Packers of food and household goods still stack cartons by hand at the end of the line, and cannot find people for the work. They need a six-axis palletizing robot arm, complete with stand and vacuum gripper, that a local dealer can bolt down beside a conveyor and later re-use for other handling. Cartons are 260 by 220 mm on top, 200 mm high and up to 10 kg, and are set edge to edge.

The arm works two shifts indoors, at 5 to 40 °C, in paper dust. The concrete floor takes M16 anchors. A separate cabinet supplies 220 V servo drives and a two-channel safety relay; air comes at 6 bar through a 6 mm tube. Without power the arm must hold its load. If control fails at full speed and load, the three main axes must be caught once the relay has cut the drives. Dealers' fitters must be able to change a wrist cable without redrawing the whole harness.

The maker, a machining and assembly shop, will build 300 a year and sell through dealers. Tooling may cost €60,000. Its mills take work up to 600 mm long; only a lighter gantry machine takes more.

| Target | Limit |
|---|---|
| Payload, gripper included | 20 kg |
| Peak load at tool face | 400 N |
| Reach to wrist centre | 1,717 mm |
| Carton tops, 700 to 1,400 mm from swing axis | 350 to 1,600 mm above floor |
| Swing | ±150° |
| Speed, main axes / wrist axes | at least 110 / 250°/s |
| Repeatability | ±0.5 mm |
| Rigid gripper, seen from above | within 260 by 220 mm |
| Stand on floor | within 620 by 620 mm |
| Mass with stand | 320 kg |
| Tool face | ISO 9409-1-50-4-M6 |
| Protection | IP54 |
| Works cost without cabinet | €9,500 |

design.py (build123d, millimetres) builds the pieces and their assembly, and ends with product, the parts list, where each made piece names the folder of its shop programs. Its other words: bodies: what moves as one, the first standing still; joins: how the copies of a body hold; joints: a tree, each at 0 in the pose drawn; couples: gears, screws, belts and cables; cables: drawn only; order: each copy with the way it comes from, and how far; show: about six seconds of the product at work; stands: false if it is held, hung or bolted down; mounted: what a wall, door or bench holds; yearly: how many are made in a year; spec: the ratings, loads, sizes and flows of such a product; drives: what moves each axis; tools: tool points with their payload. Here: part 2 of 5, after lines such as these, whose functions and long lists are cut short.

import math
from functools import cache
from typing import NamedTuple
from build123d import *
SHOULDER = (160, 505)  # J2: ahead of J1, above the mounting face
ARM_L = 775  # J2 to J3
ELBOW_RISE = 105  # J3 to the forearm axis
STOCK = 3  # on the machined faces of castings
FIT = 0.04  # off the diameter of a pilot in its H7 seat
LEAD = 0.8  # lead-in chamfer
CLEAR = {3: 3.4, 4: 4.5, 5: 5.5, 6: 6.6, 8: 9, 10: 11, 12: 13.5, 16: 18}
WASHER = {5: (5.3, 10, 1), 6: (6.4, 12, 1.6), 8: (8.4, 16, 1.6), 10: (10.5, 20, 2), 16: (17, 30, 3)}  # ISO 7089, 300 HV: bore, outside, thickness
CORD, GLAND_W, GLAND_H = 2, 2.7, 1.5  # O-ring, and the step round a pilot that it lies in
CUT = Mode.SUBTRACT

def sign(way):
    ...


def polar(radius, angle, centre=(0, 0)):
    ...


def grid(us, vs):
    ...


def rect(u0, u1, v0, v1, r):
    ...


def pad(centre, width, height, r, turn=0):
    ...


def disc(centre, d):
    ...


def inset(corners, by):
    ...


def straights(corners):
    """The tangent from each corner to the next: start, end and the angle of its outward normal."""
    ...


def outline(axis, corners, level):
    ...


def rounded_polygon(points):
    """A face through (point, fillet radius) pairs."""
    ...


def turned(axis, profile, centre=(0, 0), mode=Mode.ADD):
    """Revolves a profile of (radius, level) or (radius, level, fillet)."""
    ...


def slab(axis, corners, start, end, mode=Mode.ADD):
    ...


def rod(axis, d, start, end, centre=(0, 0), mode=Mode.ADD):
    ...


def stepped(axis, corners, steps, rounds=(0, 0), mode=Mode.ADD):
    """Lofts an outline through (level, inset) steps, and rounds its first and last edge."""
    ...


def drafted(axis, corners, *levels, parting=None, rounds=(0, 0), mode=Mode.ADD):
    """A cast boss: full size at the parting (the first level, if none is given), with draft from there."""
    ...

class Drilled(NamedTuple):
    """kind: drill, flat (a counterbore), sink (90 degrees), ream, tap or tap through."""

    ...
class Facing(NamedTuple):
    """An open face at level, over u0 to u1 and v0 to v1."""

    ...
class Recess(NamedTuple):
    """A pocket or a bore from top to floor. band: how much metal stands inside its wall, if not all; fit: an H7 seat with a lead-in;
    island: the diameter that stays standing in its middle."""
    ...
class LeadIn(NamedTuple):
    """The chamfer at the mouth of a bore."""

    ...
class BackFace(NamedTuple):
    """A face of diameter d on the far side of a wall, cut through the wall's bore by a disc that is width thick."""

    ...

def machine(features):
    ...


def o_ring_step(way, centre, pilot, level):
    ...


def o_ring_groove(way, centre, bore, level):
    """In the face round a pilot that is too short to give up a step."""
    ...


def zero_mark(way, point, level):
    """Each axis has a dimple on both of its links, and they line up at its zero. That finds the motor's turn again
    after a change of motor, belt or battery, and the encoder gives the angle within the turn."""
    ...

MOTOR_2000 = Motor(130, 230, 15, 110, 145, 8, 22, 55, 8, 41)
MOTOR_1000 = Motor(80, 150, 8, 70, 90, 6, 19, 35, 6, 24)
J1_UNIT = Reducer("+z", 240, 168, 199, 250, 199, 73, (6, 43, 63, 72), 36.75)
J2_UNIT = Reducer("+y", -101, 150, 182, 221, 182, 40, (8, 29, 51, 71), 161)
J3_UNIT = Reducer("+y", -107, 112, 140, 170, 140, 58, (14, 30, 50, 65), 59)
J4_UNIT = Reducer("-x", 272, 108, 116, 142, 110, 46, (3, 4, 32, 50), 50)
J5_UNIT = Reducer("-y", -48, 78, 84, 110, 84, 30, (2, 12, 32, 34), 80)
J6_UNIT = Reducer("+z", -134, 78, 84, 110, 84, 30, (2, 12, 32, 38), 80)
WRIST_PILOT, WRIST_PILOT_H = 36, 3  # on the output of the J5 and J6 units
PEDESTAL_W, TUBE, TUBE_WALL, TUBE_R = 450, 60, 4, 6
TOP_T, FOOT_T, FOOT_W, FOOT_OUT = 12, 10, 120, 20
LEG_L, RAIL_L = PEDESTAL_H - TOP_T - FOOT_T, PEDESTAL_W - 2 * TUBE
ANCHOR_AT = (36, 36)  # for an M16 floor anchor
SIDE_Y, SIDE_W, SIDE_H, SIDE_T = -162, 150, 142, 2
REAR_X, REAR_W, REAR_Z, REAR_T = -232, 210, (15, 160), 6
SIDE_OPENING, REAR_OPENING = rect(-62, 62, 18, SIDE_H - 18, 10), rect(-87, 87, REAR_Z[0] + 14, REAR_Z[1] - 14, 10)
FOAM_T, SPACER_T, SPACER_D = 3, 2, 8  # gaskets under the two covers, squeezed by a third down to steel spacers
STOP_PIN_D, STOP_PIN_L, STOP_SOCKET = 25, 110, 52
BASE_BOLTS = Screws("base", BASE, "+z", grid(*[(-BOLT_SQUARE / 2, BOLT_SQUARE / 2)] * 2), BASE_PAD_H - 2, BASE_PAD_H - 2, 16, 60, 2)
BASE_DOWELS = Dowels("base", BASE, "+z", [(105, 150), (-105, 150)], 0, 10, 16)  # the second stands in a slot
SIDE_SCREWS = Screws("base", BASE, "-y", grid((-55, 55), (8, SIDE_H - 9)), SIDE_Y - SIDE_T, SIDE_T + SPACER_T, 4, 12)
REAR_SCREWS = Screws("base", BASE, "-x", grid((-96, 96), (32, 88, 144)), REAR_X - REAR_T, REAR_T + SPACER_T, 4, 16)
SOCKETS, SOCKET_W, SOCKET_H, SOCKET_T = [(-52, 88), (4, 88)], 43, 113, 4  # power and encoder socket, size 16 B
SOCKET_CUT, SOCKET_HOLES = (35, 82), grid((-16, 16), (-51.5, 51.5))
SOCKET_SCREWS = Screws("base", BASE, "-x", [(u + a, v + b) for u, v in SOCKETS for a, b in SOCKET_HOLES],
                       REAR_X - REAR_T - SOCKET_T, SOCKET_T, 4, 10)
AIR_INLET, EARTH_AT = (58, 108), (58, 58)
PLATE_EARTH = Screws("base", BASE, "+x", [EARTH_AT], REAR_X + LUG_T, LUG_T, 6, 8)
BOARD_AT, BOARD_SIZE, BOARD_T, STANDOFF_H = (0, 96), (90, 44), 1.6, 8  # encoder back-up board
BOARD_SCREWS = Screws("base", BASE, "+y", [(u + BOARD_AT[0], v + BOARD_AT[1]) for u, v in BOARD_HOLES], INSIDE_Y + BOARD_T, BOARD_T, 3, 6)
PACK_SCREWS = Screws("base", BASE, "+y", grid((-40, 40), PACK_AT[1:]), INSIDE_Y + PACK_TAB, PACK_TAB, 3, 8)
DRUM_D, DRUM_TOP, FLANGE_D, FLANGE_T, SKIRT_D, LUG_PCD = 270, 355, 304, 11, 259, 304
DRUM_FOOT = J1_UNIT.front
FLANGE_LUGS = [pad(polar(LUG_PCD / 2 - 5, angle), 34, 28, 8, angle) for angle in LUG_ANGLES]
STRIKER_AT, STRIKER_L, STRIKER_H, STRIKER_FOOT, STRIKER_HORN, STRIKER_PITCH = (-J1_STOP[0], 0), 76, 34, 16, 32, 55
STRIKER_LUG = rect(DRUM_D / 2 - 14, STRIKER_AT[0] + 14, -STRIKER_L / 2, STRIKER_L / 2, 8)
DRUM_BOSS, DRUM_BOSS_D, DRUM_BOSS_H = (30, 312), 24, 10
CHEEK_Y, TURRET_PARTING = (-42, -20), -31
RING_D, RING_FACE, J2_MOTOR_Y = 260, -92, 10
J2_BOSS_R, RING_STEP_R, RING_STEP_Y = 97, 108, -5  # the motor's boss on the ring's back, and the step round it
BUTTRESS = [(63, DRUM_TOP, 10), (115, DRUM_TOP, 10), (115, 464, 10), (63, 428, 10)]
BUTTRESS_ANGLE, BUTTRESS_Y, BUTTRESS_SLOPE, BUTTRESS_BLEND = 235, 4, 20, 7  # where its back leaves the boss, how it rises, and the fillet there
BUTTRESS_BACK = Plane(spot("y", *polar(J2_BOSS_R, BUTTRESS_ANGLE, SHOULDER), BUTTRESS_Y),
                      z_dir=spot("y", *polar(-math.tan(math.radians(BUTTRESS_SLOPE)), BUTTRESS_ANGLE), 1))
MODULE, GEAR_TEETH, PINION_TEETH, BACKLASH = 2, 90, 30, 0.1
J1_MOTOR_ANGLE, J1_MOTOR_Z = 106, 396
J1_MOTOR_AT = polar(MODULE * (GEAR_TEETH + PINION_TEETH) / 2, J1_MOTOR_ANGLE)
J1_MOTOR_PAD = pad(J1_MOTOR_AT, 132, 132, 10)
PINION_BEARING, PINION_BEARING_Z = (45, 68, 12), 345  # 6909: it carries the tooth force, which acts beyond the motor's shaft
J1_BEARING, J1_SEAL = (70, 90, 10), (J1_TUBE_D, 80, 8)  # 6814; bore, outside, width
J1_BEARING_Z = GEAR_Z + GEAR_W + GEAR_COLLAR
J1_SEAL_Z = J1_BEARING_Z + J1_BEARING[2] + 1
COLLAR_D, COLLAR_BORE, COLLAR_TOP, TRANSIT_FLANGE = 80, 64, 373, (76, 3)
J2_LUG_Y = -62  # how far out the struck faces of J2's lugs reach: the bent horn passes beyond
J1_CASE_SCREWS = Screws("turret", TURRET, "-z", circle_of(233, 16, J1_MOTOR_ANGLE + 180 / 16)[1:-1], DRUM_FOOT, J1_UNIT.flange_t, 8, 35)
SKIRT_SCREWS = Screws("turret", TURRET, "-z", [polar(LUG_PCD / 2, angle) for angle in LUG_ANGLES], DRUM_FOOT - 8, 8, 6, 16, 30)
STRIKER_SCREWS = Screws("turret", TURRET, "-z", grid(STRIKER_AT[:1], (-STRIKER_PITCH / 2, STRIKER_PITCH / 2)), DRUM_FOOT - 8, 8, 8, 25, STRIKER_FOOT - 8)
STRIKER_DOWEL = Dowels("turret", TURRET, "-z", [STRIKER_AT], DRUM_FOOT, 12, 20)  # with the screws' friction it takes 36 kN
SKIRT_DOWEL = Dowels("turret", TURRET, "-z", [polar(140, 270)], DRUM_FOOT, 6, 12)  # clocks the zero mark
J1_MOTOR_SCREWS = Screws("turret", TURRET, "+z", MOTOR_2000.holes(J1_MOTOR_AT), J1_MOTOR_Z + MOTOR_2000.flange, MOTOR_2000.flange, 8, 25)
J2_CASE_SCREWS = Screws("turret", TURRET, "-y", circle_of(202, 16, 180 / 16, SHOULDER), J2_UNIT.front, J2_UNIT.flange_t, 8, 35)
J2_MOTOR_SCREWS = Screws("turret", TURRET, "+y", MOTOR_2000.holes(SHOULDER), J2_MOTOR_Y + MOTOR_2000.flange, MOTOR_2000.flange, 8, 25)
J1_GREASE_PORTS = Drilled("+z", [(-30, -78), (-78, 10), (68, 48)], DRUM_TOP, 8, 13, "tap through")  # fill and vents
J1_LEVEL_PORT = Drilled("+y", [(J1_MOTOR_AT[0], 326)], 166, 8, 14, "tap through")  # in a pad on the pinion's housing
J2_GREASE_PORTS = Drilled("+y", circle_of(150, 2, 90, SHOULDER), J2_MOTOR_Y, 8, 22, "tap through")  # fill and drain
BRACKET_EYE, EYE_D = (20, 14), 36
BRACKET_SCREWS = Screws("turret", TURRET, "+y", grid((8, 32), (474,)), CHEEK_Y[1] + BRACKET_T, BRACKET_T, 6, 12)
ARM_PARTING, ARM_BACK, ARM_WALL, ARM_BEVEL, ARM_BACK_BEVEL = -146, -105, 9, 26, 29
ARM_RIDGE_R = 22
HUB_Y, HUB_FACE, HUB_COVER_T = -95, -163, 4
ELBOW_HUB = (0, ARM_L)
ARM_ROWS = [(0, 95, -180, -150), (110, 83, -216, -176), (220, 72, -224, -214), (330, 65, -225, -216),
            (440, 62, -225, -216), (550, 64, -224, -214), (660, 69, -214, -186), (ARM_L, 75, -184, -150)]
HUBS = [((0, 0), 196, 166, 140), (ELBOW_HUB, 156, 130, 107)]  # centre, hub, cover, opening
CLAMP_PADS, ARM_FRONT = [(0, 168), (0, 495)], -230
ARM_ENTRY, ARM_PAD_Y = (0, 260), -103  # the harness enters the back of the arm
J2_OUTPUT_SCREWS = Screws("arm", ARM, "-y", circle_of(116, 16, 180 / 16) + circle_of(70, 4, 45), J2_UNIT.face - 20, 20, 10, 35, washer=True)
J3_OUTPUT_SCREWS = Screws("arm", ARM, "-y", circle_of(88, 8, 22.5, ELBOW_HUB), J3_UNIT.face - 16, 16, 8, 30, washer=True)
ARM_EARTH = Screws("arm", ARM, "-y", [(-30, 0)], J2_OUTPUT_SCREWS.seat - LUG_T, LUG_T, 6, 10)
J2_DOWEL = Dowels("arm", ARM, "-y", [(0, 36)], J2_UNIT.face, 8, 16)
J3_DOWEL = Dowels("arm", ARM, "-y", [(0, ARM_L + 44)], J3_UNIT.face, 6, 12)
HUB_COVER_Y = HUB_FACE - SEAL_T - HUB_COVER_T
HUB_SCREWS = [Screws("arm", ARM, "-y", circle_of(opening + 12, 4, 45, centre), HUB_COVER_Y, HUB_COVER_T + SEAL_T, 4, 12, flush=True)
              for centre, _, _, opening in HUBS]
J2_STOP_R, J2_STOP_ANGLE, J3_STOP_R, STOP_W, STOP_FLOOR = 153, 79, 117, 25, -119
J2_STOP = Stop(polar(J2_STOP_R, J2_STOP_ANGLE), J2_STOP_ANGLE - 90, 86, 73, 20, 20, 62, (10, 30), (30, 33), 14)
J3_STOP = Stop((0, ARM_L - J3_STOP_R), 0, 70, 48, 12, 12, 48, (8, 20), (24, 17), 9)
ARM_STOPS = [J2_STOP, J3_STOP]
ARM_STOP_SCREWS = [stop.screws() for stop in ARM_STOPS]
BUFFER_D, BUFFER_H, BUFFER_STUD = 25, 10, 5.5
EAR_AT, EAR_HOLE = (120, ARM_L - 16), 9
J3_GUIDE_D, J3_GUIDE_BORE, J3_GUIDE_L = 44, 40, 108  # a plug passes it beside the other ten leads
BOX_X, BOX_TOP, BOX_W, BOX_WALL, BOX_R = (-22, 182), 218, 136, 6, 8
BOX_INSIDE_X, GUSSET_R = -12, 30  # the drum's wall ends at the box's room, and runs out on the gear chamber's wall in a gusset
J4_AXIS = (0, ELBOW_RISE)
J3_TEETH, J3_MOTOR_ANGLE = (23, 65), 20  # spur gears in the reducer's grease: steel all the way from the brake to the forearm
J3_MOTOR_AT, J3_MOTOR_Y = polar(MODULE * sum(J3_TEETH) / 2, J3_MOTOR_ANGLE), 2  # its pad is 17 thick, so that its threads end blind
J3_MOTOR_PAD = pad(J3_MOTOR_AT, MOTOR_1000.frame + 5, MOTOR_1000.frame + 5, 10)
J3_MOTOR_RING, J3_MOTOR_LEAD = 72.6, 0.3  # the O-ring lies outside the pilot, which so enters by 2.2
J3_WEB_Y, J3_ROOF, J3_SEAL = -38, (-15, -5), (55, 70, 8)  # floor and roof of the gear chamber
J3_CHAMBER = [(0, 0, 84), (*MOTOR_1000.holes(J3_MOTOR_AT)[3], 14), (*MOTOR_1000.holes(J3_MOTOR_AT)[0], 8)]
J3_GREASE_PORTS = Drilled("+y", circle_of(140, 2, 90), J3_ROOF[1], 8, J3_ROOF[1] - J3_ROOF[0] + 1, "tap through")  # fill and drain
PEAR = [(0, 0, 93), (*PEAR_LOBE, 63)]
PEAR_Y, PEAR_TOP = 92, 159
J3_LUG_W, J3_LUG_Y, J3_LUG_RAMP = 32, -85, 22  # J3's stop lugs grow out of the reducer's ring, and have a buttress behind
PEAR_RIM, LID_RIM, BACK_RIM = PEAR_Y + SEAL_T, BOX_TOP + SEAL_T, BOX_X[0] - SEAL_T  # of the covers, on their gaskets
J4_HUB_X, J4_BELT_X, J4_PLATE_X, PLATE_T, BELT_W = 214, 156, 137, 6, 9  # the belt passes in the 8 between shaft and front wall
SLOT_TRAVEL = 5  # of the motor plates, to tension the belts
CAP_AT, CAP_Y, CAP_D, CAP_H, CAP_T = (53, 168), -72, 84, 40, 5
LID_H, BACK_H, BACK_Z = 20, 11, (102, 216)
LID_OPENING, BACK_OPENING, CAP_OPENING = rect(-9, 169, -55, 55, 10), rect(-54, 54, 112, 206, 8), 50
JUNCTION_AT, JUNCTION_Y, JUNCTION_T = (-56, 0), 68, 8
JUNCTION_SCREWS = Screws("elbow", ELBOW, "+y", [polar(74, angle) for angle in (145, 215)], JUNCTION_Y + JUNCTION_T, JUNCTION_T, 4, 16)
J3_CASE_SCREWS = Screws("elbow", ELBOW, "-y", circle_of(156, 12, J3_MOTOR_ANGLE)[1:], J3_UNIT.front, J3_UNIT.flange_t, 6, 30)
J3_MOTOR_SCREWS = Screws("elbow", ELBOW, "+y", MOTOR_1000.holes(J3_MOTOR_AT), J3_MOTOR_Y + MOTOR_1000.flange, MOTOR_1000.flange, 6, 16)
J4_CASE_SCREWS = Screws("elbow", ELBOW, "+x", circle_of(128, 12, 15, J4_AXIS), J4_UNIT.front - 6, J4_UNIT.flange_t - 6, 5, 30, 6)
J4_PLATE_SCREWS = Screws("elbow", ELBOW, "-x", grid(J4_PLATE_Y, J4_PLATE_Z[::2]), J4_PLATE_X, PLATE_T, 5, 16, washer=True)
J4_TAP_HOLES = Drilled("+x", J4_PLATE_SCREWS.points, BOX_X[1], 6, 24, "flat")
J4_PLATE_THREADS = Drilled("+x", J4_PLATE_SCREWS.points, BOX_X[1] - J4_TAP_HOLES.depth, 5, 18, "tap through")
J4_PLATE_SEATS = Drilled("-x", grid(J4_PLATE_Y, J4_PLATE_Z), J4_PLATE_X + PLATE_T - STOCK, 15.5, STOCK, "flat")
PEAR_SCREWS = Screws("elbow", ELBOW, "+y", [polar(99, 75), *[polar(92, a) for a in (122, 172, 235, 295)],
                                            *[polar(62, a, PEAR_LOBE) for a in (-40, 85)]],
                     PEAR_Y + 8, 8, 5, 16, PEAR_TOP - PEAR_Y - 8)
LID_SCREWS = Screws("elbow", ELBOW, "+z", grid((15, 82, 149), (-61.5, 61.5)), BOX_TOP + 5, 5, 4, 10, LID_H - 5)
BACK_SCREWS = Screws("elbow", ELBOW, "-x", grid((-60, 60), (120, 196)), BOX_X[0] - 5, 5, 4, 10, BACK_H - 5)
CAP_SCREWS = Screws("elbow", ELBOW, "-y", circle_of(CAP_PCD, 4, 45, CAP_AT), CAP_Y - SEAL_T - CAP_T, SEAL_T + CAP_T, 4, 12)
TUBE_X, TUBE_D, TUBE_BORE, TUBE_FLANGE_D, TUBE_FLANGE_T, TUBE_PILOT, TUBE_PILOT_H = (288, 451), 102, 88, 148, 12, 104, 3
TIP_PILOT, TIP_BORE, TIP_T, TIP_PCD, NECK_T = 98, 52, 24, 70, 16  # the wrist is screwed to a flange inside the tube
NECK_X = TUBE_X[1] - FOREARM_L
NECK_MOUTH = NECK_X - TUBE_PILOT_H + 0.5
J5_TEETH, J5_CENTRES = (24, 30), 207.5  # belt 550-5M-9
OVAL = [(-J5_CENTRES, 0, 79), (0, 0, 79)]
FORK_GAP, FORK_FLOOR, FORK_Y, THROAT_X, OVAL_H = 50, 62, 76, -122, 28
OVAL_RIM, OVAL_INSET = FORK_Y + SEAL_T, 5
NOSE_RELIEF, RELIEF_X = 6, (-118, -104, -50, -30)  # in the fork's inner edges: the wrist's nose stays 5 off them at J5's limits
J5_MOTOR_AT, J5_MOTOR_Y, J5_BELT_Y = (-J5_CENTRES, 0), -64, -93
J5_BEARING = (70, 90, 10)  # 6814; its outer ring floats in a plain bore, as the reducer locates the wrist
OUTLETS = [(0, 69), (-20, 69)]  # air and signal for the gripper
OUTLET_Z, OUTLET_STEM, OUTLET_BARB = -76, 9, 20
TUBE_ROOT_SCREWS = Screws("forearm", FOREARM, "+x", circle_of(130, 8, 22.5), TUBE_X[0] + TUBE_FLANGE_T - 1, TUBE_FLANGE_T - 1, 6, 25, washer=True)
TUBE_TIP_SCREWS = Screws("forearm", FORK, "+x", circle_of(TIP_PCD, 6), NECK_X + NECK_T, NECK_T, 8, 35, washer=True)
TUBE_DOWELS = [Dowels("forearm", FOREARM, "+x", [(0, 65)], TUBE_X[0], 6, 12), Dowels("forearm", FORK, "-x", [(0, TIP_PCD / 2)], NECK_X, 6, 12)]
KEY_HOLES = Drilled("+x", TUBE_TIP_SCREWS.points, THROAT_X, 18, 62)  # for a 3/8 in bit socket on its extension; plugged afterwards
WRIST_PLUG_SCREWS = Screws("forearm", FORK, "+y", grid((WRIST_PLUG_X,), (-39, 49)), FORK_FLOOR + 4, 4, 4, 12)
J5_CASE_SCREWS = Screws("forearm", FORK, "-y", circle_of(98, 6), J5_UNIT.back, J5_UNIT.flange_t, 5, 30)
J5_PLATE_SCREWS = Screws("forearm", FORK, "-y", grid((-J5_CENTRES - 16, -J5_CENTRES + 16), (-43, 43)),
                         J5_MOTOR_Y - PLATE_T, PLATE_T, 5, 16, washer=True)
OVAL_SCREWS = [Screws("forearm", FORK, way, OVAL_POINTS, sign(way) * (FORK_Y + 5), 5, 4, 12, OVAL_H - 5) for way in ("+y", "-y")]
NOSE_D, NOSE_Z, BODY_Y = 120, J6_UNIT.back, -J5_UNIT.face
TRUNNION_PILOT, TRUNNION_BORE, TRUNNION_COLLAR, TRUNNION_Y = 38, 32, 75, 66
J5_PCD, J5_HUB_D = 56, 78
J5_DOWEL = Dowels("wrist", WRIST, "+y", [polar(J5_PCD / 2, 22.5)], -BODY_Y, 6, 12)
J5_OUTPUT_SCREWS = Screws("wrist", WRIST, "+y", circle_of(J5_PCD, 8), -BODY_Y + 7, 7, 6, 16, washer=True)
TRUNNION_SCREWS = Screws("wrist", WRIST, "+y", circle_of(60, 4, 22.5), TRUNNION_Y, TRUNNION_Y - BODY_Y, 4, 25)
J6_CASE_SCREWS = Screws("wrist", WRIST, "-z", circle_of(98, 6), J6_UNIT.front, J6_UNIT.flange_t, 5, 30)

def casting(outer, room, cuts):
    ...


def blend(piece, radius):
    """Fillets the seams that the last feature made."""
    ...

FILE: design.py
def cheek_and_ring():
    """The turret's cheek and the ring round the J2 reducer; their backs are flush."""
    ring, (near, far) = RING_D / 2, CHEEK_Y
    cheek = [(-87, 345, 8), (168, 352, 16), (203, 378, 20), (200, 470, 20), (40, 500, 25), (-75, 403, 20)]
    with BuildPart() as shoulder:
        drafted("y", cheek, near, far, parting=TURRET_PARTING, rounds=(3, 0))
        turned("y", [(0, RING_FACE - STOCK), (119.5, RING_FACE - STOCK), (121, -76, 4), (ring - 1, -68, 5),
                     (ring, TURRET_PARTING), (ring - 0.3, far), (0, far)], SHOULDER)
        fillet(shoulder.edges(Select.NEW).filter_by(lambda seam: seam.center().Y < far - 1), 4)
        fillet(shoulder.faces().sort_by(Axis.Y)[-1].edges(), 3)
    return shoulder.part


def boss_and_buttress():
    with BuildPart() as boss:
        drafted("y", BUTTRESS, TURRET_PARTING, 50)
        split(bisect_by=BUTTRESS_BACK, keep=Keep.BOTTOM)
        fillet(boss.faces().sort_by(Axis.Y)[-1].edges(), 6)
        turned("y", [(0, TURRET_PARTING), (RING_STEP_R + 1.6, TURRET_PARTING), (RING_STEP_R, RING_STEP_Y, 3),
                     (J2_BOSS_R, RING_STEP_Y, BUTTRESS_BLEND + 1), (J2_BOSS_R - 1, J2_MOTOR_Y + STOCK), (0, J2_MOTOR_Y + STOCK)], SHOULDER)
        blend(boss, BUTTRESS_BLEND)
    return boss.part


@cache
def turret_outer():
    foot, r = DRUM_FOOT - STOCK, DRUM_D / 2
    near, far = CHEEK_Y
    with BuildPart() as turret:
        turned("z", [(0, foot), (FLANGE_D / 2, foot), (FLANGE_D / 2, DRUM_FOOT + FLANGE_T, 2),
                     (r, DRUM_FOOT + FLANGE_T, 3), (r, DRUM_TOP, 8), (0, DRUM_TOP)])
        for lug in (*FLANGE_LUGS, STRIKER_LUG):
            drafted("z", lug, foot, DRUM_FOOT + 19, rounds=(0, 4))
        loft([outline("z", rect(r - 24, x, -half, half, 4), DRUM_FOOT + up) for x, half, up in ((r + 30, 36, 14), (r - 10, 34, 42))], ruled=True)
        add(cheek_and_ring())
        blend(turret, 5)
        add(boss_and_buttress())
        blend(turret, 5)
        slab("y", rect(-55, 52, DRUM_TOP, 413, 0)[:2] + rect(-55, 52, DRUM_TOP, 413, 12)[2:], near - 1, far + 1, CUT)
        drafted("y", pad((19, 494), 52, 44, 6, -6), far - 4, J2_LUG_Y, parting=TURRET_PARTING)  # J2 stop, backward
        loft([outline("y", pad((19, 494), 50.7, 42.7, 5.35, -6), J2_LUG_Y), outline("y", pad((22, 481), 40, 14, 5, -6), RING_FACE + 1)], ruled=True)
        drafted("y", pad((164, 353), 36, 34, 6, 8), TURRET_PARTING, J2_LUG_Y, rounds=(0, 2))  # J2 stop, forward
        drafted("y", pad((-6, 459), 36, 18, 5), TURRET_PARTING, near - 7, rounds=(0, 2))
        blend(turret, 3)
        turned("z", [(0, DRUM_TOP - 1), (COLLAR_D / 2 + 3, DRUM_TOP - 1), (COLLAR_D / 2, DRUM_TOP + 3), (COLLAR_D / 2, COLLAR_TOP, 2), (0, COLLAR_TOP)])
        turned("z", [(0, DRUM_FOOT + 6), (48, DRUM_FOOT + 6, 5), (48, J1_MOTOR_Z - 24), (60, J1_MOTOR_Z - 14), (0, J1_MOTOR_Z - 14)],
               J1_MOTOR_AT)
        blend(turret, 3)
        drafted("y", pad(J1_LEVEL_PORT.points[0], 56, 60, 6), J1_MOTOR_AT[1] + 30, J1_LEVEL_PORT.top, rounds=(0, 2))
        drafted("x", disc(DRUM_BOSS, DRUM_BOSS_D), 15 - r, -r - DRUM_BOSS_H, rounds=(0, 4))
        drafted("y", rect(-93, -55, DRUM_TOP - 4, 386, 3), near + 2, near - 9, rounds=(0, 2))  # foot of the cheek's leg
        stepped("z", J1_MOTOR_PAD, [(J1_MOTOR_Z - 16, 0), (J1_MOTOR_Z + STOCK, 0)], (3, 0))
    return turret.part


@cache
def turret_room():
    seat, ceiling = J1_UNIT.back, DRUM_TOP - 12
    with BuildPart() as room:
        turned("z", [(0, 270), (122, 270), (122, seat - STOCK), (96.5, seat - STOCK), (96.5, ceiling, 6),
                     (54, ceiling, 3), (53, J1_BEARING_Z + 1),
                     (30, J1_BEARING_Z + 1), (30, COLLAR_TOP - 6), (34.5, COLLAR_TOP + 1), (0, COLLAR_TOP + 1)])
        neck, collar = PINION_BEARING[1] / 2 - STOCK, PINION_BEARING_Z + PINION_BEARING[2] + 2
        turned("z", [(0, seat + 10), (38, seat + 10, 4), (38, ceiling), (neck, ceiling), (neck, collar), (41, collar),
                     (41, J1_MOTOR_Z + 10), (0, J1_MOTOR_Z + 10)], J1_MOTOR_AT)
        turned("y", [(0, -110), (108, -110), (108, J2_UNIT.back - STOCK), (88, J2_UNIT.back - STOCK), (88, -28), (82, -22), (82, -10, 4),
                     (52, -10), (52, 30), (0, 30)], SHOULDER)
    return room.part


J1_SEAT = Recess("-z", disc((0, 0), J1_UNIT.spigot_d), J1_UNIT.back + GLAND_H, J1_UNIT.end + 2, 4, True)
J2_SEATS = [Recess("-y", disc(SHOULDER, J2_UNIT.spigot_d), J2_UNIT.back + GLAND_H, J2_UNIT.end + 4, 4, True),  # of reducer and motor, in line
            Recess("-y", disc(SHOULDER, MOTOR_2000.pilot), -10, J2_MOTOR_Y, 4, True)]
J2_MOUTH = Recess("-y", disc(SHOULDER, J2_UNIT.flange_d + 2), RING_FACE, J2_UNIT.back - STOCK, 4)
TURRET_CUTS = [
    Recess("-z", disc((0, 0), FLANGE_D + 4), DRUM_FOOT - STOCK, DRUM_FOOT, 34),
    *[Recess("-z", disc(point, 44), DRUM_FOOT - STOCK, DRUM_FOOT) for point in SKIRT_SCREWS.points],
    Recess("-z", inset(STRIKER_LUG, -2), DRUM_FOOT - STOCK, DRUM_FOOT),
    Recess("-z", disc((0, 0), J1_UNIT.flange_d + 1), DRUM_FOOT, J1_UNIT.back - STOCK, 4),
    Recess("-z", disc((0, 0), J1_UNIT.flange_d + 1), J1_UNIT.back - STOCK, J1_UNIT.back, 30),
    o_ring_step("-z", (0, 0), J1_UNIT.spigot_d, J1_UNIT.back),
    J1_SEAT,
    Recess("-z", disc((0, 0), J1_BEARING[1]), J1_BEARING_Z + 1, J1_BEARING_Z + J1_BEARING[2], 16, True),
    Recess("-z", disc((0, 0), J1_SEAL[1]), J1_BEARING_Z + J1_BEARING[2], J1_SEAL_Z + J1_SEAL[2], 11, True),
    Recess("-z", disc((0, 0), COLLAR_BORE), J1_SEAL_Z + J1_SEAL[2], COLLAR_TOP, 3),
    J1_CASE_SCREWS.tapped(), SKIRT_SCREWS.tapped(), SKIRT_DOWEL.pressed(), STRIKER_SCREWS.tapped(20), STRIKER_DOWEL.pressed(),
    Recess("+z", pad(J1_MOTOR_AT, 140, 140, 10), J1_MOTOR_Z + STOCK, J1_MOTOR_Z, 48),
    o_ring_step("+z", J1_MOTOR_AT, MOTOR_2000.pilot, J1_MOTOR_Z),
    Recess("+z", disc(J1_MOTOR_AT, MOTOR_2000.pilot), J1_MOTOR_Z - GLAND_H, J1_MOTOR_Z - 7, 18, True),
    Recess("+z", disc(J1_MOTOR_AT, PINION_BEARING[1]), PINION_BEARING_Z + PINION_BEARING[2] + 2, DRUM_TOP - 13, 4, True),
    J1_MOTOR_SCREWS.tapped(17),
    Recess("-y", disc(SHOULDER, 246), RING_FACE - STOCK, RING_FACE, 17),
    J2_MOUTH,
    Recess("-y", disc(SHOULDER, J2_UNIT.flange_d + 2), J2_UNIT.back - STOCK, J2_UNIT.back, 25),
    o_ring_step("-y", SHOULDER, J2_UNIT.spigot_d, J2_UNIT.back),
    *J2_SEATS, J2_CASE_SCREWS.tapped(),
    zero_mark("-y", polar(115.5, 0, SHOULDER), RING_FACE),
    Recess("+y", disc(SHOULDER, 196), J2_MOTOR_Y + STOCK, J2_MOTOR_Y, 47),
    o_ring_step("+y", SHOULDER, MOTOR_2000.pilot, J2_MOTOR_Y),
    LeadIn("+y", disc(SHOULDER, MOTOR_2000.pilot), J2_MOTOR_Y - GLAND_H),
    J2_MOTOR_SCREWS.tapped(), J2_GREASE_PORTS,
]
TURRET_JIG_HOLES = [J1_GREASE_PORTS, J1_LEVEL_PORT, BRACKET_SCREWS.tapped()]


def make_turret():
    return casting(turret_outer(), turret_room(), TURRET_CUTS + TURRET_JIG_HOLES)


def arm_section(z, side, fillet, ridge):
    """Across the arm: one side's corners, from the back to the ridge, which has a wider blend, and their mirror image."""
    points = side + [(-x, y) for x, y in reversed(side)]
    return rounded_polygon([(Vector(x, y, z), {ARM_PARTING: 0, side[-1][1]: ridge}.get(y, fillet)) for x, y in points])


def arm_skin(z, half, front):
    """A flat back and a ridge, each between two bevels, and drafted flanks."""
    flank = half - 1.4
    return arm_section(z, [(half - ARM_BACK_BEVEL, ARM_BACK), (half - 0.2, ARM_PARTING + 5), (half, ARM_PARTING),
                           (flank, front + ARM_BEVEL), (flank - ARM_BEVEL, front)], 5, ARM_RIDGE_R)


def arm_hollow(z, half, roof):
    flank = half - ARM_WALL - 1
    return arm_section(z, [(half - ARM_BACK_BEVEL - 5, ARM_BACK - ARM_WALL), (flank, max(ARM_PARTING + 2, roof + 31)),
                           (flank, roof + 21), (flank - 21, roof)], 6, ARM_RIDGE_R - ARM_WALL)


@cache
def arm_outer():
    raw, ramp = HUB_FACE - STOCK, (628, ARM_L - 68)
    with BuildPart() as arm:
        loft([arm_skin(z, half, front) for z, half, front, _ in ARM_ROWS])
        drafted("y", [(-20, 576, 8), (20, 576, 8), (38, 626, 8), (44, 720, 8), (-44, 720, 8), (-38, 626, 8)],
                -160, ARM_FRONT, rounds=(0, 2))
        blend(arm, 2)
        slab("x", [(raw, ramp[1], 0), (raw, ARM_L + 10, 0), (-240, ARM_L + 10, 0), (-240, ramp[0] - 16, 0)], -90, 90, CUT)
        turned("y", [(0, raw), (85, raw), (122, ARM_FRONT), (0, ARM_FRONT)], mode=CUT)
        ridge = (ramp[0], ARM_FRONT + 4), (ramp[0] + 10, ARM_FRONT + 4), (ramp[1] - 10, raw - 13), (ramp[1] - 2, raw + 1)
        for x in range(-35, 36, 14):  # ribs on the ramp
            add(Solid.make_loft([Wire.make_polygon([(x - 4.5, y + 12, z), (x + 4.5, y + 12, z), (x + 2, y, z), (x - 2, y, z)])
                                 for z, y in ridge], ruled=True))
        for centre, d, _, _ in HUBS:
            turned("y", [(0, HUB_Y + STOCK), (d / 2 - 1.2, HUB_Y + STOCK), (d / 2, ARM_PARTING),
                         (d / 2 - 1.2, raw + 0.5, 9), (0, raw + 0.5)], centre)
        for centre, width in zip(CLAMP_PADS, (80, 84)):
            drafted("y", pad(centre, width, 26, 10), -200, ARM_FRONT, rounds=(0, 2))
            blend(arm, 3)
        for stop in ARM_STOPS:
            drafted("y", stop.pad(), ARM_PARTING - 6, ARM_PAD_Y, parting=ARM_PARTING, rounds=(5, 1.5))
        drafted("y", [(70, ARM_L - 8, 13), (*EAR_AT, 10)], -152, -120, parting=ARM_PARTING, rounds=(3, 3))
        blend(arm, 4)
    return arm.part


@cache
def arm_room():
    with BuildPart() as room:
        loft([arm_hollow(z, half, roof) for z, half, _, roof in [(112, 80, 0, -176), *ARM_ROWS[2:-1], (ARM_L - 82, 60, 0, -162)]])
        slab("z", rect(-45, 45, -152, -124, 8), 40, 125)
        slab("z", rect(-38, 38, -153, -125, 8), ARM_L - 95, ARM_L - 30)
        for (centre, d, _, opening), screws in zip(HUBS, (J2_OUTPUT_SCREWS, J3_OUTPUT_SCREWS)):
            floor = screws.seat - STOCK + 0.5
            turned("y", [(0, -80), (13, -80), (13, floor), (d / 2 - 10, floor, 6), (d / 2 - 10, -151, 6),
                         (opening / 2, -151), (opening / 2, -205), (0, -205)], centre)
        rod("y", EYE_D + 8, -125, -80, ARM_ENTRY)
        for stop in ARM_STOPS:
            slab("y", inset(stop.pocket(), -9), STOP_FLOOR - 8, ARM_BACK, CUT)
            slab("y", pad(stop.place, 230, stop.rib[0], 1, stop.turn), STOP_FLOOR - stop.rib[1], ARM_BACK, CUT)
    return room.part


ARM_CUTS = [
    *[Recess("+y", disc(centre, d + 4), HUB_Y + STOCK, HUB_Y) for centre, d, _, _ in HUBS],
    Recess("+y", disc((0, 0), J2_UNIT.output_d), HUB_Y, J2_UNIT.face, fit=True),
    Recess("+y", disc(ELBOW_HUB, J3_UNIT.body_d + 3), HUB_Y, HUB_Y - 1),
    Recess("+y", disc(ELBOW_HUB, J3_UNIT.output_d), HUB_Y - 1, J3_UNIT.face, fit=True),
    Recess("+y", disc(ELBOW_HUB, J3_GUIDE_BORE + 4), J3_UNIT.face, J3_OUTPUT_SCREWS.seat - STOCK, 10),
    *[Recess("+y", stop.pocket(), ARM_PAD_Y, STOP_FLOOR) for stop in ARM_STOPS],
    ARM_STOP_SCREWS[0].tapped(), ARM_STOP_SCREWS[1].tapped(J3_STOP.rib[1] + 1), Drilled("-y", [EAR_AT], -152, EAR_HOLE, 33),
    J2_DOWEL.slipped(), J3_DOWEL.slotted(J3_DOWEL.slipped(), ELBOW_HUB),
    *[Recess("-y", disc(centre, cover + 2), HUB_FACE - STOCK - 1, HUB_FACE, 16) for centre, _, cover, _ in HUBS],
    *[Recess("-y", disc(centre, opening - 2), screws.seat - STOCK, screws.seat)
      for (centre, _, _, opening), screws in zip(HUBS, (J2_OUTPUT_SCREWS, J3_OUTPUT_SCREWS))],
    *J2_OUTPUT_SCREWS.clear(), *J3_OUTPUT_SCREWS.clear(), ARM_EARTH.tapped(), *[screws.tapped(13) for screws in HUB_SCREWS],
    Drilled("-y", [(x, CLAMP_PADS[1][1]) for x in (-16, 16)], ARM_FRONT, 6, 8, "tap"),  # for the user's hose clamp
    *[zero_mark(way, (HUB_Y - 5, z), sign(way) * (d / 2 - 1)) for way, ((_, z), d, _, _) in zip(("+x", "-x"), HUBS)],
]


def make_upper_arm():
    return casting(arm_outer(), arm_room(), ARM_CUTS)


BOX = [(-10, 10, 24), (150, 8, 16), (166, 36, 16), (166, 220, 16), (-18, 220, 16)]


@cache
def elbow_outer():
    side, nose = BOX_W / 2, J4_UNIT.back + STOCK
    with BuildPart() as elbow:
        drafted("y", BOX, -side, side, parting=0, rounds=(BOX_R, BOX_R))
        slab("z", rect(-60, 200, -80, 80, 0), BOX_TOP + STOCK, 250, CUT)
        slab("x", rect(-80, 80, -30, 250, 0), BOX_X[0] - STOCK, -60, CUT)
        drafted("y", PEAR, -45, PEAR_Y + STOCK, parting=0, rounds=(8, 0))
        turned("y", [(0, RING_FACE - STOCK), (91.5, RING_FACE - STOCK), (91.9, -78), (96.4, -76, 3), (98, 0), (96.6, 66), (0, 66)])
        for k, point in enumerate(PEAR_SCREWS.points):
            drafted("y", pad(point, 18, 36, 8, 172) if k == 2 else disc(point, 19), -56 if k < 5 else -40,
                    PEAR_Y + STOCK, parting=0, rounds=(4, 0))
        turned("x", [(0, 170), (66, 170), (73, 186, 10), (72, nose), (0, nose)], J4_AXIS)
        blend(elbow, 5)
        for way in (-1, 1):
            drafted("y", pad((206, ELBOW_RISE), 24, 72, 10), way * 55, way * 74, rounds=(0, 2))
            blend(elbow, 2)
            drafted("y", pad((122, 124), 52, 22, 9), way * (side - 2), way * (side + 4), rounds=(0, 2))
            blend(elbow, 2)
        drafted("y", pad((168, 105), 10, 70, 4), -side + 6, -side - 3, rounds=(0, 1.5))
        drafted("y", pad((91, 88), 42, 6, 2.5, -50), -side + 6, -side - 2, rounds=(0, 1.5))
        drafted("y", disc(CAP_AT, CAP_D + 4), -side + 2, CAP_Y - STOCK)
        for angle, way, root in ((0, 1, -30), (90, -1, -50)):  # J3 stops; way points away from the struck face
            lug = lambda back: pad(polar(way * back / 2, angle + 90, polar(J3_STOP_R - 9, angle)), 46, J3_LUG_W + back, 5, angle)
            drafted("y", lug(0), root, J3_LUG_Y)
            loft([outline("y", inset(lug(back), by), y) for back, by, y in ((J3_LUG_RAMP, 2, 2 - side), (0, 2.4, J3_LUG_Y + 1))], ruled=True)
    return elbow.part

def gear_case():
    """The wall and the roof of J3's gear chamber, with the gusset and the motor's pad."""
    wall, root, toe, top = inset(J3_CHAMBER, -7), BOX_INSIDE_X - 4, BOX_INSIDE_X + GUSSET_R + 2, J3_ROOF[1] + GUSSET_R
    with BuildPart() as case:
        slab("z", [(root, J3_ROOF[0], 0), (toe + 6, J3_ROOF[0], 0), (toe + 6, J3_ROOF[1], 0), (toe, top, -GUSSET_R), (root, top + 25, 0)], 0, ELBOW_RISE)
        slab("y", wall, J3_ROOF[0], PEAR_Y, Mode.INTERSECT)
        slab("y", J3_CHAMBER, J3_ROOF[0], PEAR_Y, CUT)
        slab("y", wall, -70, J3_ROOF[1])
        slab("y", J3_MOTOR_PAD, J3_ROOF[0], J3_MOTOR_Y + STOCK)
        slab("y", J3_CHAMBER, -70, J3_ROOF[0], CUT)
        rod("y", J3_SEAL[0] - 2, J3_ROOF[0], 0, mode=CUT)
        rod("y", MOTOR_1000.pilot - 2 * STOCK, J3_ROOF[0], 0, J3_MOTOR_AT, CUT)
    return case.part


@cache
def elbow_room():
    side = BOX_W / 2 - BOX_WALL
    with BuildPart() as room:
        stepped("y", [(BOX_INSIDE_X + 12, 20, 12), (148, 10, 10), (165, 37, 10), (165, 198, 10), (BOX_INSIDE_X + 10, 198, 10)],
                [(-side, 0), (side, 0)], (5, 5))
        rod("y", 184, -70, J3_WEB_Y, mode=CUT)
        slab("y", inset(PEAR, 9), J3_WEB_Y, PEAR_Y + 20)
        rod("y", MODULE * (J3_TEETH[0] + 2) + 6, -49, J3_WEB_Y + 1, J3_MOTOR_AT)
        slab("z", LID_OPENING, 190, BOX_TOP + 20)
        slab("x", BACK_OPENING, BOX_X[0] - 20, 10)
        rod("x", 104, 160, J4_UNIT.back + 20, J4_AXIS)
        rod("y", CAP_OPENING, -90, -50, CAP_AT)
        turned("y", [(0, -110), (83, -110), (83, J3_UNIT.back - STOCK), (67, J3_UNIT.back - STOCK), (67, -30), (0, -30)])
        add(gear_case(), mode=CUT)
        for point in JUNCTION_SCREWS.points:
            slab("y", [(*point, 6), (*(1.15 * c for c in point), 8)], J3_ROOF[1] - 1, JUNCTION_Y, CUT)
        for pair in (J4_PLATE_SCREWS.points[:2], J4_PLATE_SCREWS.points[2:]):
            slab("x", [(*point, 6.5) for point in pair], J4_PLATE_X + PLATE_T - STOCK, 180, CUT)
        slab("y", rect(-36, 56, 80, 146, 20), -side - 1, -side + 6, CUT)  # behind J3's backward stop
    return room.part


J3_MOTOR_SEAT = [
    Recess("+y", inset(J3_MOTOR_PAD, -0.5), J3_MOTOR_Y + STOCK, J3_MOTOR_Y, 24),
    o_ring_groove("+y", J3_MOTOR_AT, J3_MOTOR_RING, J3_MOTOR_Y),
    Recess("+y", disc(J3_MOTOR_AT, MOTOR_1000.pilot), J3_MOTOR_Y, J3_ROOF[0] - 1, 4, True, lead=J3_MOTOR_LEAD),
]
ELBOW_JIG_HOLES = [J3_MOTOR_SCREWS.tapped(), J3_GREASE_PORTS, JUNCTION_SCREWS.tapped(),
                   zero_mark("+z", (J4_UNIT.back - 6, 0), ELBOW_RISE + 72.2), zero_mark("-y", (-88.8, 0), RING_FACE)]
ELBOW_CUTS = [
    Recess("-y", disc((0, 0), 188), RING_FACE - STOCK, RING_FACE, 12),
    Recess("-y", disc((0, 0), J3_UNIT.flange_d + 2), RING_FACE, J3_UNIT.back - STOCK, 4),
    Recess("-y", disc((0, 0), J3_UNIT.flange_d + 2), J3_UNIT.back - STOCK, J3_UNIT.back, 20),
    o_ring_step("-y", (0, 0), J3_UNIT.spigot_d, J3_UNIT.back),
    Recess("-y", disc((0, 0), J3_UNIT.spigot_d), J3_UNIT.back + GLAND_H, J3_WEB_Y + 1, 4, True), J3_CASE_SCREWS.tapped(),
    Recess("-y", disc((0, 0), J3_SEAL[1]), J3_ROOF[0], J3_ROOF[0] + J3_SEAL[2], 10, True),
    Recess("-y", disc((0, 0), J3_SEAL[0] + 4), J3_ROOF[0] + J3_SEAL[2], J3_ROOF[1] + 1, 4),
    Recess("-y", disc(CAP_AT, CAP_D + 8), CAP_Y - STOCK, CAP_Y, 22), CAP_SCREWS.tapped(17),
    Facing("+y", (-110, 185, -105, 120), PEAR_Y), PEAR_SCREWS.tapped(),
    Facing("+z", (-30, 186, -72, 72), BOX_TOP), LID_SCREWS.tapped(),
    Facing("-x", (-72, 72, 99, 225), BOX_X[0]), BACK_SCREWS.tapped(),
    Facing("+x", (-76, 76, ELBOW_RISE - 76, ELBOW_RISE + 76), J4_UNIT.back),
    Recess("+x", disc(J4_AXIS, J4_UNIT.spigot_d), J4_UNIT.back, J4_UNIT.end - 1, 4, True), J4_CASE_SCREWS.tapped(),
    J4_PLATE_SEATS, J4_TAP_HOLES, J4_PLATE_THREADS,
]


def make_elbow_housing():
    return casting(elbow_outer(), elbow_room(), ELBOW_CUTS + J3_MOTOR_SEAT + ELBOW_JIG_HOLES)


@cache
def pear_outer():
    rim = PEAR_RIM - STOCK
    with BuildPart() as cover:
        drafted("y", inset(PEAR, 1.6), rim, PEAR_TOP, rounds=(0, 10))
        for angle in (98, 147, 203, 265):  # ribs between the screws
            drafted("y", pad(polar(89, angle), 22, 36, 7, angle), rim, PEAR_TOP - 8, rounds=(0, 5))
        for start, end, angle in straights(PEAR):  # and on the flanks of the motor's lobe
            middle = [(a + b) / 2 for a, b in zip(start, end)]
            drafted("y", pad(polar(-6, angle, middle), 22, 26, 7, angle), rim, PEAR_TOP - 8, rounds=(0, 5))
        for point in PEAR_SCREWS.points:
            drafted("y", disc(point, 16), rim, PEAR_SCREWS.seat + 1)
    return cover.part


def pear_room():
    with BuildPart() as room:
        drafted("y", inset(PEAR, 8.4), PEAR_RIM - STOCK - 1, PEAR_TOP - 5, rounds=(0, 3))
    return room.part


PEAR_CUTS = [Facing("-y", (-110, 185, -105, 120), PEAR_RIM), *PEAR_SCREWS.clear()]


def make_j3_motor_cover():
    return casting(pear_outer(), pear_room(), PEAR_CUTS)


@cache
def lid_outer():
    rim, top, side = LID_RIM - STOCK, BOX_TOP + LID_H, BOX_W / 2
    with BuildPart() as lid:
        drafted("z", rect(*BOX_X, -side, side, 17), rim, top, rounds=(0, 15))
        for x in (48, 115):
            stepped("x", rect(-side + 2, side - 2, rim - 20, top + 7, 18), [(x - 7, 9), (x - 5, 0), (x + 5, 0), (x + 7, 9)])
        for x, y in LID_SCREWS.points:
            drafted("z", pad((x, y * 1.13), 26, 28, 8), top + 1, LID_SCREWS.seat + 1.5, mode=CUT)
        slab("z", rect(-60, 200, -80, 80, 0), rim, rim - 30, CUT)
    return lid.part


def lid_room():
    with BuildPart() as room:
        drafted("z", rect(BOX_X[0] + 7, BOX_X[1] - 7, -51, 51, 12), LID_RIM - STOCK - 1, BOX_TOP + LID_H - 5, rounds=(0, 10))
    return room.part


LID_CUTS = [Facing("-z", (-30, 186, -72, 72), LID_RIM), *LID_SCREWS.clear()]


def make_elbow_lid():
    return casting(lid_outer(), lid_room(), LID_CUTS)


@cache
def back_outer():
    with BuildPart() as cover:
        drafted("x", rect(-67, 67, *BACK_Z, 14), BACK_RIM + STOCK, BOX_X[0] - BACK_H, rounds=(0, 7))
    return cover.part


def back_room():
    with BuildPart() as room:
        drafted("x", rect(-54, 54, BACK_Z[0] + 7, BACK_Z[1] - 7, 10), BACK_RIM + STOCK + 1, BOX_X[0] - BACK_H + 5, rounds=(0, 4))
    return room.part


BACK_CUTS = [Facing("+x", (-72, 72, 95, 221), BACK_RIM), *BACK_SCREWS.clear()]


def make_elbow_back_cover():
    return casting(back_outer(), back_room(), BACK_CUTS)


@cache
def fork_gap():
    """The room between the fork's arms, and the scoops that lead into it."""
    with BuildPart() as gap:
        slab("z", rect(THROAT_X, 120, -FORK_FLOOR, FORK_FLOOR, 10), -100, 100)
        for way in (-1, 1):
            stepped("y", OVAL, [(way * FORK_GAP, 17), (way * (FORK_FLOOR + 3), -3)], mode=CUT)
            loft([outline("z", [(tip, -half, 8), (-100, -40, 8), (-100, 40, 8), (tip, half, 8)], way * z)
                  for z, tip, half in ((40, THROAT_X + 10, 34), (84, -200, 8))], ruled=True)
            for up in (-1, 1):
                wedge = lambda x, deep: [(x, way * (y + deep), up * z) for y, z in ((42.5, 52), (63.5, 80), (40, 80))]
                add(Solid.make_loft([Wire.make_polygon(wedge(x, deep)) for x, deep in zip(RELIEF_X, (-1, NOSE_RELIEF, NOSE_RELIEF, -3))], ruled=True))
    return gap.part


@cache
def fork_outer():
    side, mouth = FORK_Y + STOCK, NECK_MOUTH - STOCK
    with BuildPart() as fork:
        drafted("y", OVAL, -side, side, parting=0, rounds=(4, 4))
        turned("x", [(0, mouth), (TUBE_FLANGE_D / 2, mouth), (TUBE_FLANGE_D / 2 + 1.5, -225), (0, -225)])
        blend(fork, 8)
        turned("x", [(TUBE_D / 2 + 2.5, mouth - 1), (TUBE_D / 2 + 4, NECK_X + 7, 8), (80, NECK_X + 9.5), (80, mouth - 1)], mode=CUT)
        fillet([e for e in fork.edges(Select.LAST) if e.bounding_box().size.X < 0.01 and e.radius > TUBE_FLANGE_D / 2 - 1], 4)
        for way in (-1, 1):
            drafted("y", inset(OVAL, 20), way * (side + 1), way * FORK_FLOOR, rounds=(0, 3), mode=CUT)
        for point in J5_PLATE_SCREWS.points:
            drafted("y", disc(point, 14), -FORK_FLOOR + 1, J5_MOTOR_Y - STOCK)
    return fork.part


@cache
def fork_room():
    with BuildPart() as room:
        stepped("y", [(-J5_CENTRES - 18, 0, 60), (-156, 0, 26)], [(-52, 0), (52, 0)], (8, 8))
        turned("x", [(0, NECK_X - 25), (TIP_BORE / 2 - STOCK, NECK_X - 25), (TIP_BORE / 2 - STOCK, TUBE_TIP_SCREWS.seat + STOCK),
                     (46, TUBE_TIP_SCREWS.seat + STOCK, 2), (46, -250), (0, -250)])
        slab("y", rect(-J5_CENTRES - 37, -J5_CENTRES + 43, -33, 33, 6), -90, -45)
        slab("y", [(-J5_CENTRES, 0, 51), (-162, 0, 22)], 45, 90)
        for way, d in ((-1, J5_UNIT.body_d), (1, J5_BEARING[1])):
            rod("y", d - 2 * STOCK, way * 45, way * 90)
        add(fork_gap())
    return room.part


FORK_OUTLETS = [Drilled("-z", OUTLETS, OUTLET_Z - 4, 12, 4, "flat"), Drilled("-z", OUTLETS, OUTLET_Z, 8, 19, "tap through")]
J5_SEATS = [Recess("-y", disc((0, 0), J5_UNIT.body_d), J5_UNIT.front, -FORK_GAP + 1, 4, True),  # of reducer and bearing, in line
            Recess("+y", disc((0, 0), J5_BEARING[1]), FORK_FLOOR, FORK_GAP - 1, 4, True)]
FORK_CUTS = [
    *[Facing(way, (-292, 84, -84, 84), sign(way) * FORK_Y) for way in ("-y", "+y")], *[screws.tapped() for screws in OVAL_SCREWS],
    Recess("-y", disc((0, 0), J5_UNIT.flange_d + 2), -FORK_FLOOR - STOCK, J5_UNIT.front, 18),
    *J5_SEATS, J5_CASE_SCREWS.tapped(11),
    Drilled("-y", J5_PLATE_SCREWS.points, J5_MOTOR_Y - STOCK, 16, STOCK, "flat"), J5_PLATE_SCREWS.tapped(14),
    WRIST_PLUG_SCREWS.tapped(13),
    Facing("-x", (-58, 58, -58, 58), NECK_MOUTH), Recess("-x", disc((0, 0), TIP_PILOT), NECK_MOUTH, NECK_X, 28, True),
    Recess("-x", disc((0, 0), TIP_BORE), NECK_X, TUBE_TIP_SCREWS.seat + STOCK + 1, 4),
    BackFace("-x", TIP_BORE, TIP_PCD + WASHER[8][1] + 2, TUBE_TIP_SCREWS.seat, 5),
    Drilled("-x", TUBE_TIP_SCREWS.points, NECK_X, CLEAR[8], NECK_T + 0.5), TUBE_DOWELS[1].pressed(),
    *FORK_OUTLETS,
]
FORK_JIG_HOLES = [KEY_HOLES, *[zero_mark("+z", (0, way * (FORK_FLOOR + 4)), 77.6) for way in (-1, 1)]]


def make_wrist_housing():
    return casting(fork_outer(), fork_room(), FORK_CUTS + FORK_JIG_HOLES)


@cache
def oval_outer():
    rim, top = OVAL_RIM - STOCK, FORK_Y + OVAL_H
    with BuildPart() as cover:
        stepped("y", OVAL, [(rim, OVAL_INSET), (FORK_Y + 6, 5.3), (FORK_Y + 7, 9), (top - 12, 11.5), (top - 8, 15),
                            (top - 6.5, 24), (top - 4, 24.5), (top - 3, 34), (top, 36)])
    return cover.part


def oval_room():
    top = FORK_Y + OVAL_H
    with BuildPart() as room:
        stepped("y", OVAL, [(OVAL_RIM - STOCK - 1, 19), (FORK_Y + 13, 21), (top - 11, 30), (top - 7.5, 42), (top - 5, 45)])
    return room.part


OVAL_CUTS = [Facing("-y", (-288, 80, -80, 80), OVAL_RIM), *OVAL_SCREWS[0].clear()]


def make_oval_cover():
    return casting(oval_outer(), oval_room(), OVAL_CUTS)


@cache
def body_outer():
    r, flat = NOSE_D / 2, BODY_Y - 1.5
    with BuildPart() as body:
        turned("z", [(0, NOSE_Z - STOCK), (r, NOSE_Z - STOCK), (r, 51, 28), (0, 57)])
        for way in (-1, 1):
            stepped("y", rect(-62, 62, NOSE_Z + 10, 90, 40), [(way * flat, 0), (way * (r + 2), -3)], mode=CUT)
            drafted("y", disc((0, 0), J5_HUB_D), way * (flat - 12), way * (BODY_Y + STOCK))
    return body.part


@cache
def body_room():
    with BuildPart() as room:
        stepped("z", rect(-43, 43, -34, 40, 17), [(NOSE_Z + 20, 0), (44, 0)], (0, 10))
        rod("z", J6_UNIT.spigot_d - 2 * STOCK, NOSE_Z - 20, NOSE_Z + 21)
    return room.part


BODY_PILOTS = [Recess("-y", disc((0, 0), WRIST_PILOT), -BODY_Y, -32, fit=True),  # of reducer and trunnion, both through and in line
               Recess("+y", disc((0, 0), TRUNNION_PILOT), BODY_Y, 38, fit=True)]
BODY_CUTS = [
    Facing("-z", (-64, 64, -64, 64), NOSE_Z),
    Recess("-z", disc((0, 0), J6_UNIT.spigot_d), NOSE_Z, NOSE_Z + 28, 9, True), J6_CASE_SCREWS.tapped(),
    *[Recess(way, disc((0, 0), J5_HUB_D + 4), sign(way) * (BODY_Y + STOCK), sign(way) * BODY_Y) for way in ("+y", "-y")],
    Drilled("-y", J5_OUTPUT_SCREWS.points, -BODY_Y, CLEAR[6], J5_OUTPUT_SCREWS.grip + 1), J5_DOWEL.slipped(),
    *BODY_PILOTS, TRUNNION_SCREWS.tapped(10),
    Drilled("+y", J5_OUTPUT_SCREWS.points, BODY_Y, WASHER[6][1] + 1, BODY_Y - J5_OUTPUT_SCREWS.seat, "flat"),
]
BODY_MARKS = [zero_mark("+x", (0, z), NOSE_D / 2) for z in (0, NOSE_Z + 6)]  # of J5 and J6


def make_wrist_body():
    return casting(body_outer(), body_room(), BODY_CUTS + BODY_MARKS)


TUBE_ROOT = TUBE_X[0] - TUBE_PILOT_H + 0.5


@cache
def tube_outer():
    root, tip, flange = TUBE_ROOT - STOCK, TUBE_X[1] + STOCK, TUBE_X[0] + TUBE_FLANGE_T
    with BuildPart() as tube:
        turned("x", [(0, root), (TUBE_FLANGE_D / 2 + 2, root), (TUBE_FLANGE_D / 2 + 2, flange), (TUBE_D / 2, flange + 0.6, 4),
                     (TUBE_D / 2, tip), (0, tip)])
    return tube.part


@cache
def tube_room():
    flange = TUBE_X[1] - TIP_T
    with BuildPart() as room:
        turned("x", [(0, TUBE_ROOT - 10), (TUBE_BORE / 2, TUBE_ROOT - 10), (TUBE_BORE / 2, flange, 5), (TIP_BORE / 2, flange, 3),
                     (TIP_BORE / 2, TUBE_X[1] + 10), (0, TUBE_X[1] + 10)])
    return room.part


# The turned ends, from the face outward: radius, level
TUBE_ROOT_END = [(TUBE_PILOT / 2 - FIT / 2 - LEAD, TUBE_ROOT), (TUBE_PILOT / 2 - FIT / 2, TUBE_ROOT + LEAD), (TUBE_PILOT / 2 - FIT / 2, TUBE_X[0]),
                 (TUBE_FLANGE_D / 2 - LEAD, TUBE_X[0]), (TUBE_FLANGE_D / 2, TUBE_X[0] + LEAD), (TUBE_FLANGE_D / 2, TUBE_X[0] + TUBE_FLANGE_T + 1)]
TUBE_TIP_END = [(TIP_PILOT / 2 - FIT / 2 - LEAD, TUBE_X[1]), (TIP_PILOT / 2 - FIT / 2, TUBE_X[1] - LEAD),
                (TIP_PILOT / 2 - FIT / 2, TUBE_X[1] - TUBE_PILOT_H), (TUBE_D / 2 + 1, TUBE_X[1] - TUBE_PILOT_H)]
TUBE_HOLES = [Drilled("-x", TUBE_ROOT_SCREWS.points, TUBE_X[0], CLEAR[6], TUBE_FLANGE_T + 1), TUBE_DOWELS[0].slipped(),
              Drilled("+x", TUBE_ROOT_SCREWS.points, TUBE_ROOT_SCREWS.seat + 2, 13, 2, "flat"),
              TUBE_TIP_SCREWS.tapped(TIP_T + 1)._replace(top=TUBE_X[1]), TUBE_DOWELS[1].slipped()._replace(top=TUBE_X[1])]


@cache
def tube_turned():
    with BuildPart() as tube:
        add(casting(tube_outer(), tube_room(), []))
        for end, away in ((TUBE_ROOT_END, -10), (TUBE_TIP_END, 10)):
            face, last = end[0][1], end[-1][1]
            turned("x", [(0, face), *end, (90, last), (90, face + away), (0, face + away)], mode=CUT)
    return tube.part


def make_forearm_tube():
    return casting(tube_turned(), None, TUBE_HOLES)


# ================================================================ pedestal
def square_tube(length):
    with BuildPart() as tube:
        with BuildSketch():
            RectangleRounded(TUBE, TUBE, TUBE_R)
            RectangleRounded(TUBE - 2 * TUBE_WALL, TUBE - 2 * TUBE_WALL, TUBE_R - TUBE_WALL, mode=CUT)
        extrude(amount=length)
    return tube.part


def make_pedestal_leg():
    return square_tube(LEG_L)


def make_pedestal_rail():
    return square_tube(RAIL_L)


def plate(axis, corners, start, thickness, windows=(), holes=()):
    """A flat piece: its outline, the windows that the laser cuts, and the holes that are drilled."""
    with BuildPart() as piece:
        slab(axis, corners, start, start + thickness)
        for window in windows:
            slab(axis, window, start, start + thickness, CUT)
        machine(holes)
    return piece.part


def laser_holes(screws):
    return [disc(point, CLEAR[screws.size]) for point in screws.points]


def slots(screws, angle):
    return [[(*polar(way * SLOT_TRAVEL / 2, angle, point), CLEAR[screws.size] / 2) for way in (-1, 1)] for point in screws.points]


TOP_PLATE = ("z", pad((0, 0), PEDESTAL_W, PEDESTAL_W, 3), -TOP_T, TOP_T, [],
             [Drilled("+z", BASE_BOLTS.points, 0, CLEAR[16], TOP_T + 1), BASE_DOWELS.pressed()._replace(depth=TOP_T + 1)])
FOOT_PLATE = ("z", pad((0, 0), FOOT_W, FOOT_W, 3), 0, FOOT_T, [disc(ANCHOR_AT, CLEAR[16])], [])


def make_pedestal_top():
    return plate(*TOP_PLATE)


def make_pedestal_foot():
    return plate(*FOOT_PLATE)


# ================================================================ stops
def stop_blank(length, height, foot, horn):
    """A steel T that stands on z = 0, cut from plate."""
    side = [(length / 2 - 1, 1, 1), (length / 2 - 1, foot - 1, 1), (horn / 2 + 3, foot + 3, -3), (horn / 2 - 1, height - 1, 1)]
    return "y", side + [(-x, z, r) for x, z, r in reversed(side)], -STOP_W / 2, STOP_W, []


def stop_screw_holes(screws, pitch, foot):
    return screws._replace(way="+z", points=grid((-pitch / 2, pitch / 2), (0,)), seat=screws.grip, sunk=foot - screws.grip).clear()


def buffer_at(stop):
    return 0, stop.height - BUFFER_D / 2


def stop_plate(stop):
    return *stop_blank(stop.length, stop.height, stop.foot, stop.horn), [
        *stop_screw_holes(stop.screws(), stop.pitch, stop.foot), Drilled("+x", [buffer_at(stop)], stop.horn / 2, 6, stop.horn + 1, "tap through")]


STRIKER_BLANK = stop_blank(STRIKER_L, STRIKER_H, STRIKER_FOOT, STRIKER_HORN)
STOP_PIN = [(STOP_PIN_D / 2 - FIT / 2 - back, z) for back, z in ((1, 0), (0, 1), (0, STOP_PIN_L - 1), (1, STOP_PIN_L))]
STRIKER_HOLES = [*stop_screw_holes(STRIKER_SCREWS, STRIKER_PITCH, STRIKER_FOOT),
                 STRIKER_DOWEL._replace(way="+z", points=[(0, 0)], level=0).through(STRIKER_H)]


def make_stop_block():
    return plate(*stop_plate(J2_STOP))


def make_j3_stop_block():
    return plate(*stop_plate(J3_STOP))


def make_stop_pin():
    with BuildPart() as pin:
        turned("z", [(0, 0), *STOP_PIN, (0, STOP_PIN_L)])
    return pin.part


def make_j1_striker():
    return plate(*STRIKER_BLANK, STRIKER_HOLES)


# ================================================================ sheet pieces
STANDOFF_THREAD = [Drilled("+z", [(0, 0)], STANDOFF_H, 3, 6.5, "tap through")]
STANDOFF_POINTS = BOARD_SCREWS.points + PACK_SCREWS.points
SIDE_COVER = ("y", rect(-SIDE_W / 2, SIDE_W / 2, 1, SIDE_H, 3), SIDE_Y - SIDE_T, SIDE_T, laser_holes(SIDE_SCREWS), [])
REAR_PLATE = ("x", rect(-REAR_W / 2, REAR_W / 2, *REAR_Z, 4), REAR_X - REAR_T, REAR_T,
              [disc(AIR_INLET, 12.3), *[pad(at, *SOCKET_CUT, 2) for at in SOCKETS]],
              [*REAR_SCREWS.clear(), SOCKET_SCREWS.tapped(REAR_T + 1), PLATE_EARTH.tapped(REAR_T + 1)])
SIDE_GASKET = ("y", SIDE_COVER[1], SIDE_Y, FOAM_T, [*[disc(point, SPACER_D + 0.2) for point in SIDE_SCREWS.points], SIDE_OPENING])
REAR_GASKET = ("x", REAR_PLATE[1], REAR_X, FOAM_T, [*[disc(point, SPACER_D + 0.2) for point in REAR_SCREWS.points], REAR_OPENING])
HUB_COVERS = [("y", disc((0, 0), cover), HUB_COVER_Y, HUB_COVER_T, [],
               screws._replace(points=[(u - centre[0], v - centre[1]) for u, v in screws.points]).clear())
              for (centre, _, cover, _), screws in zip(HUBS, HUB_SCREWS)]
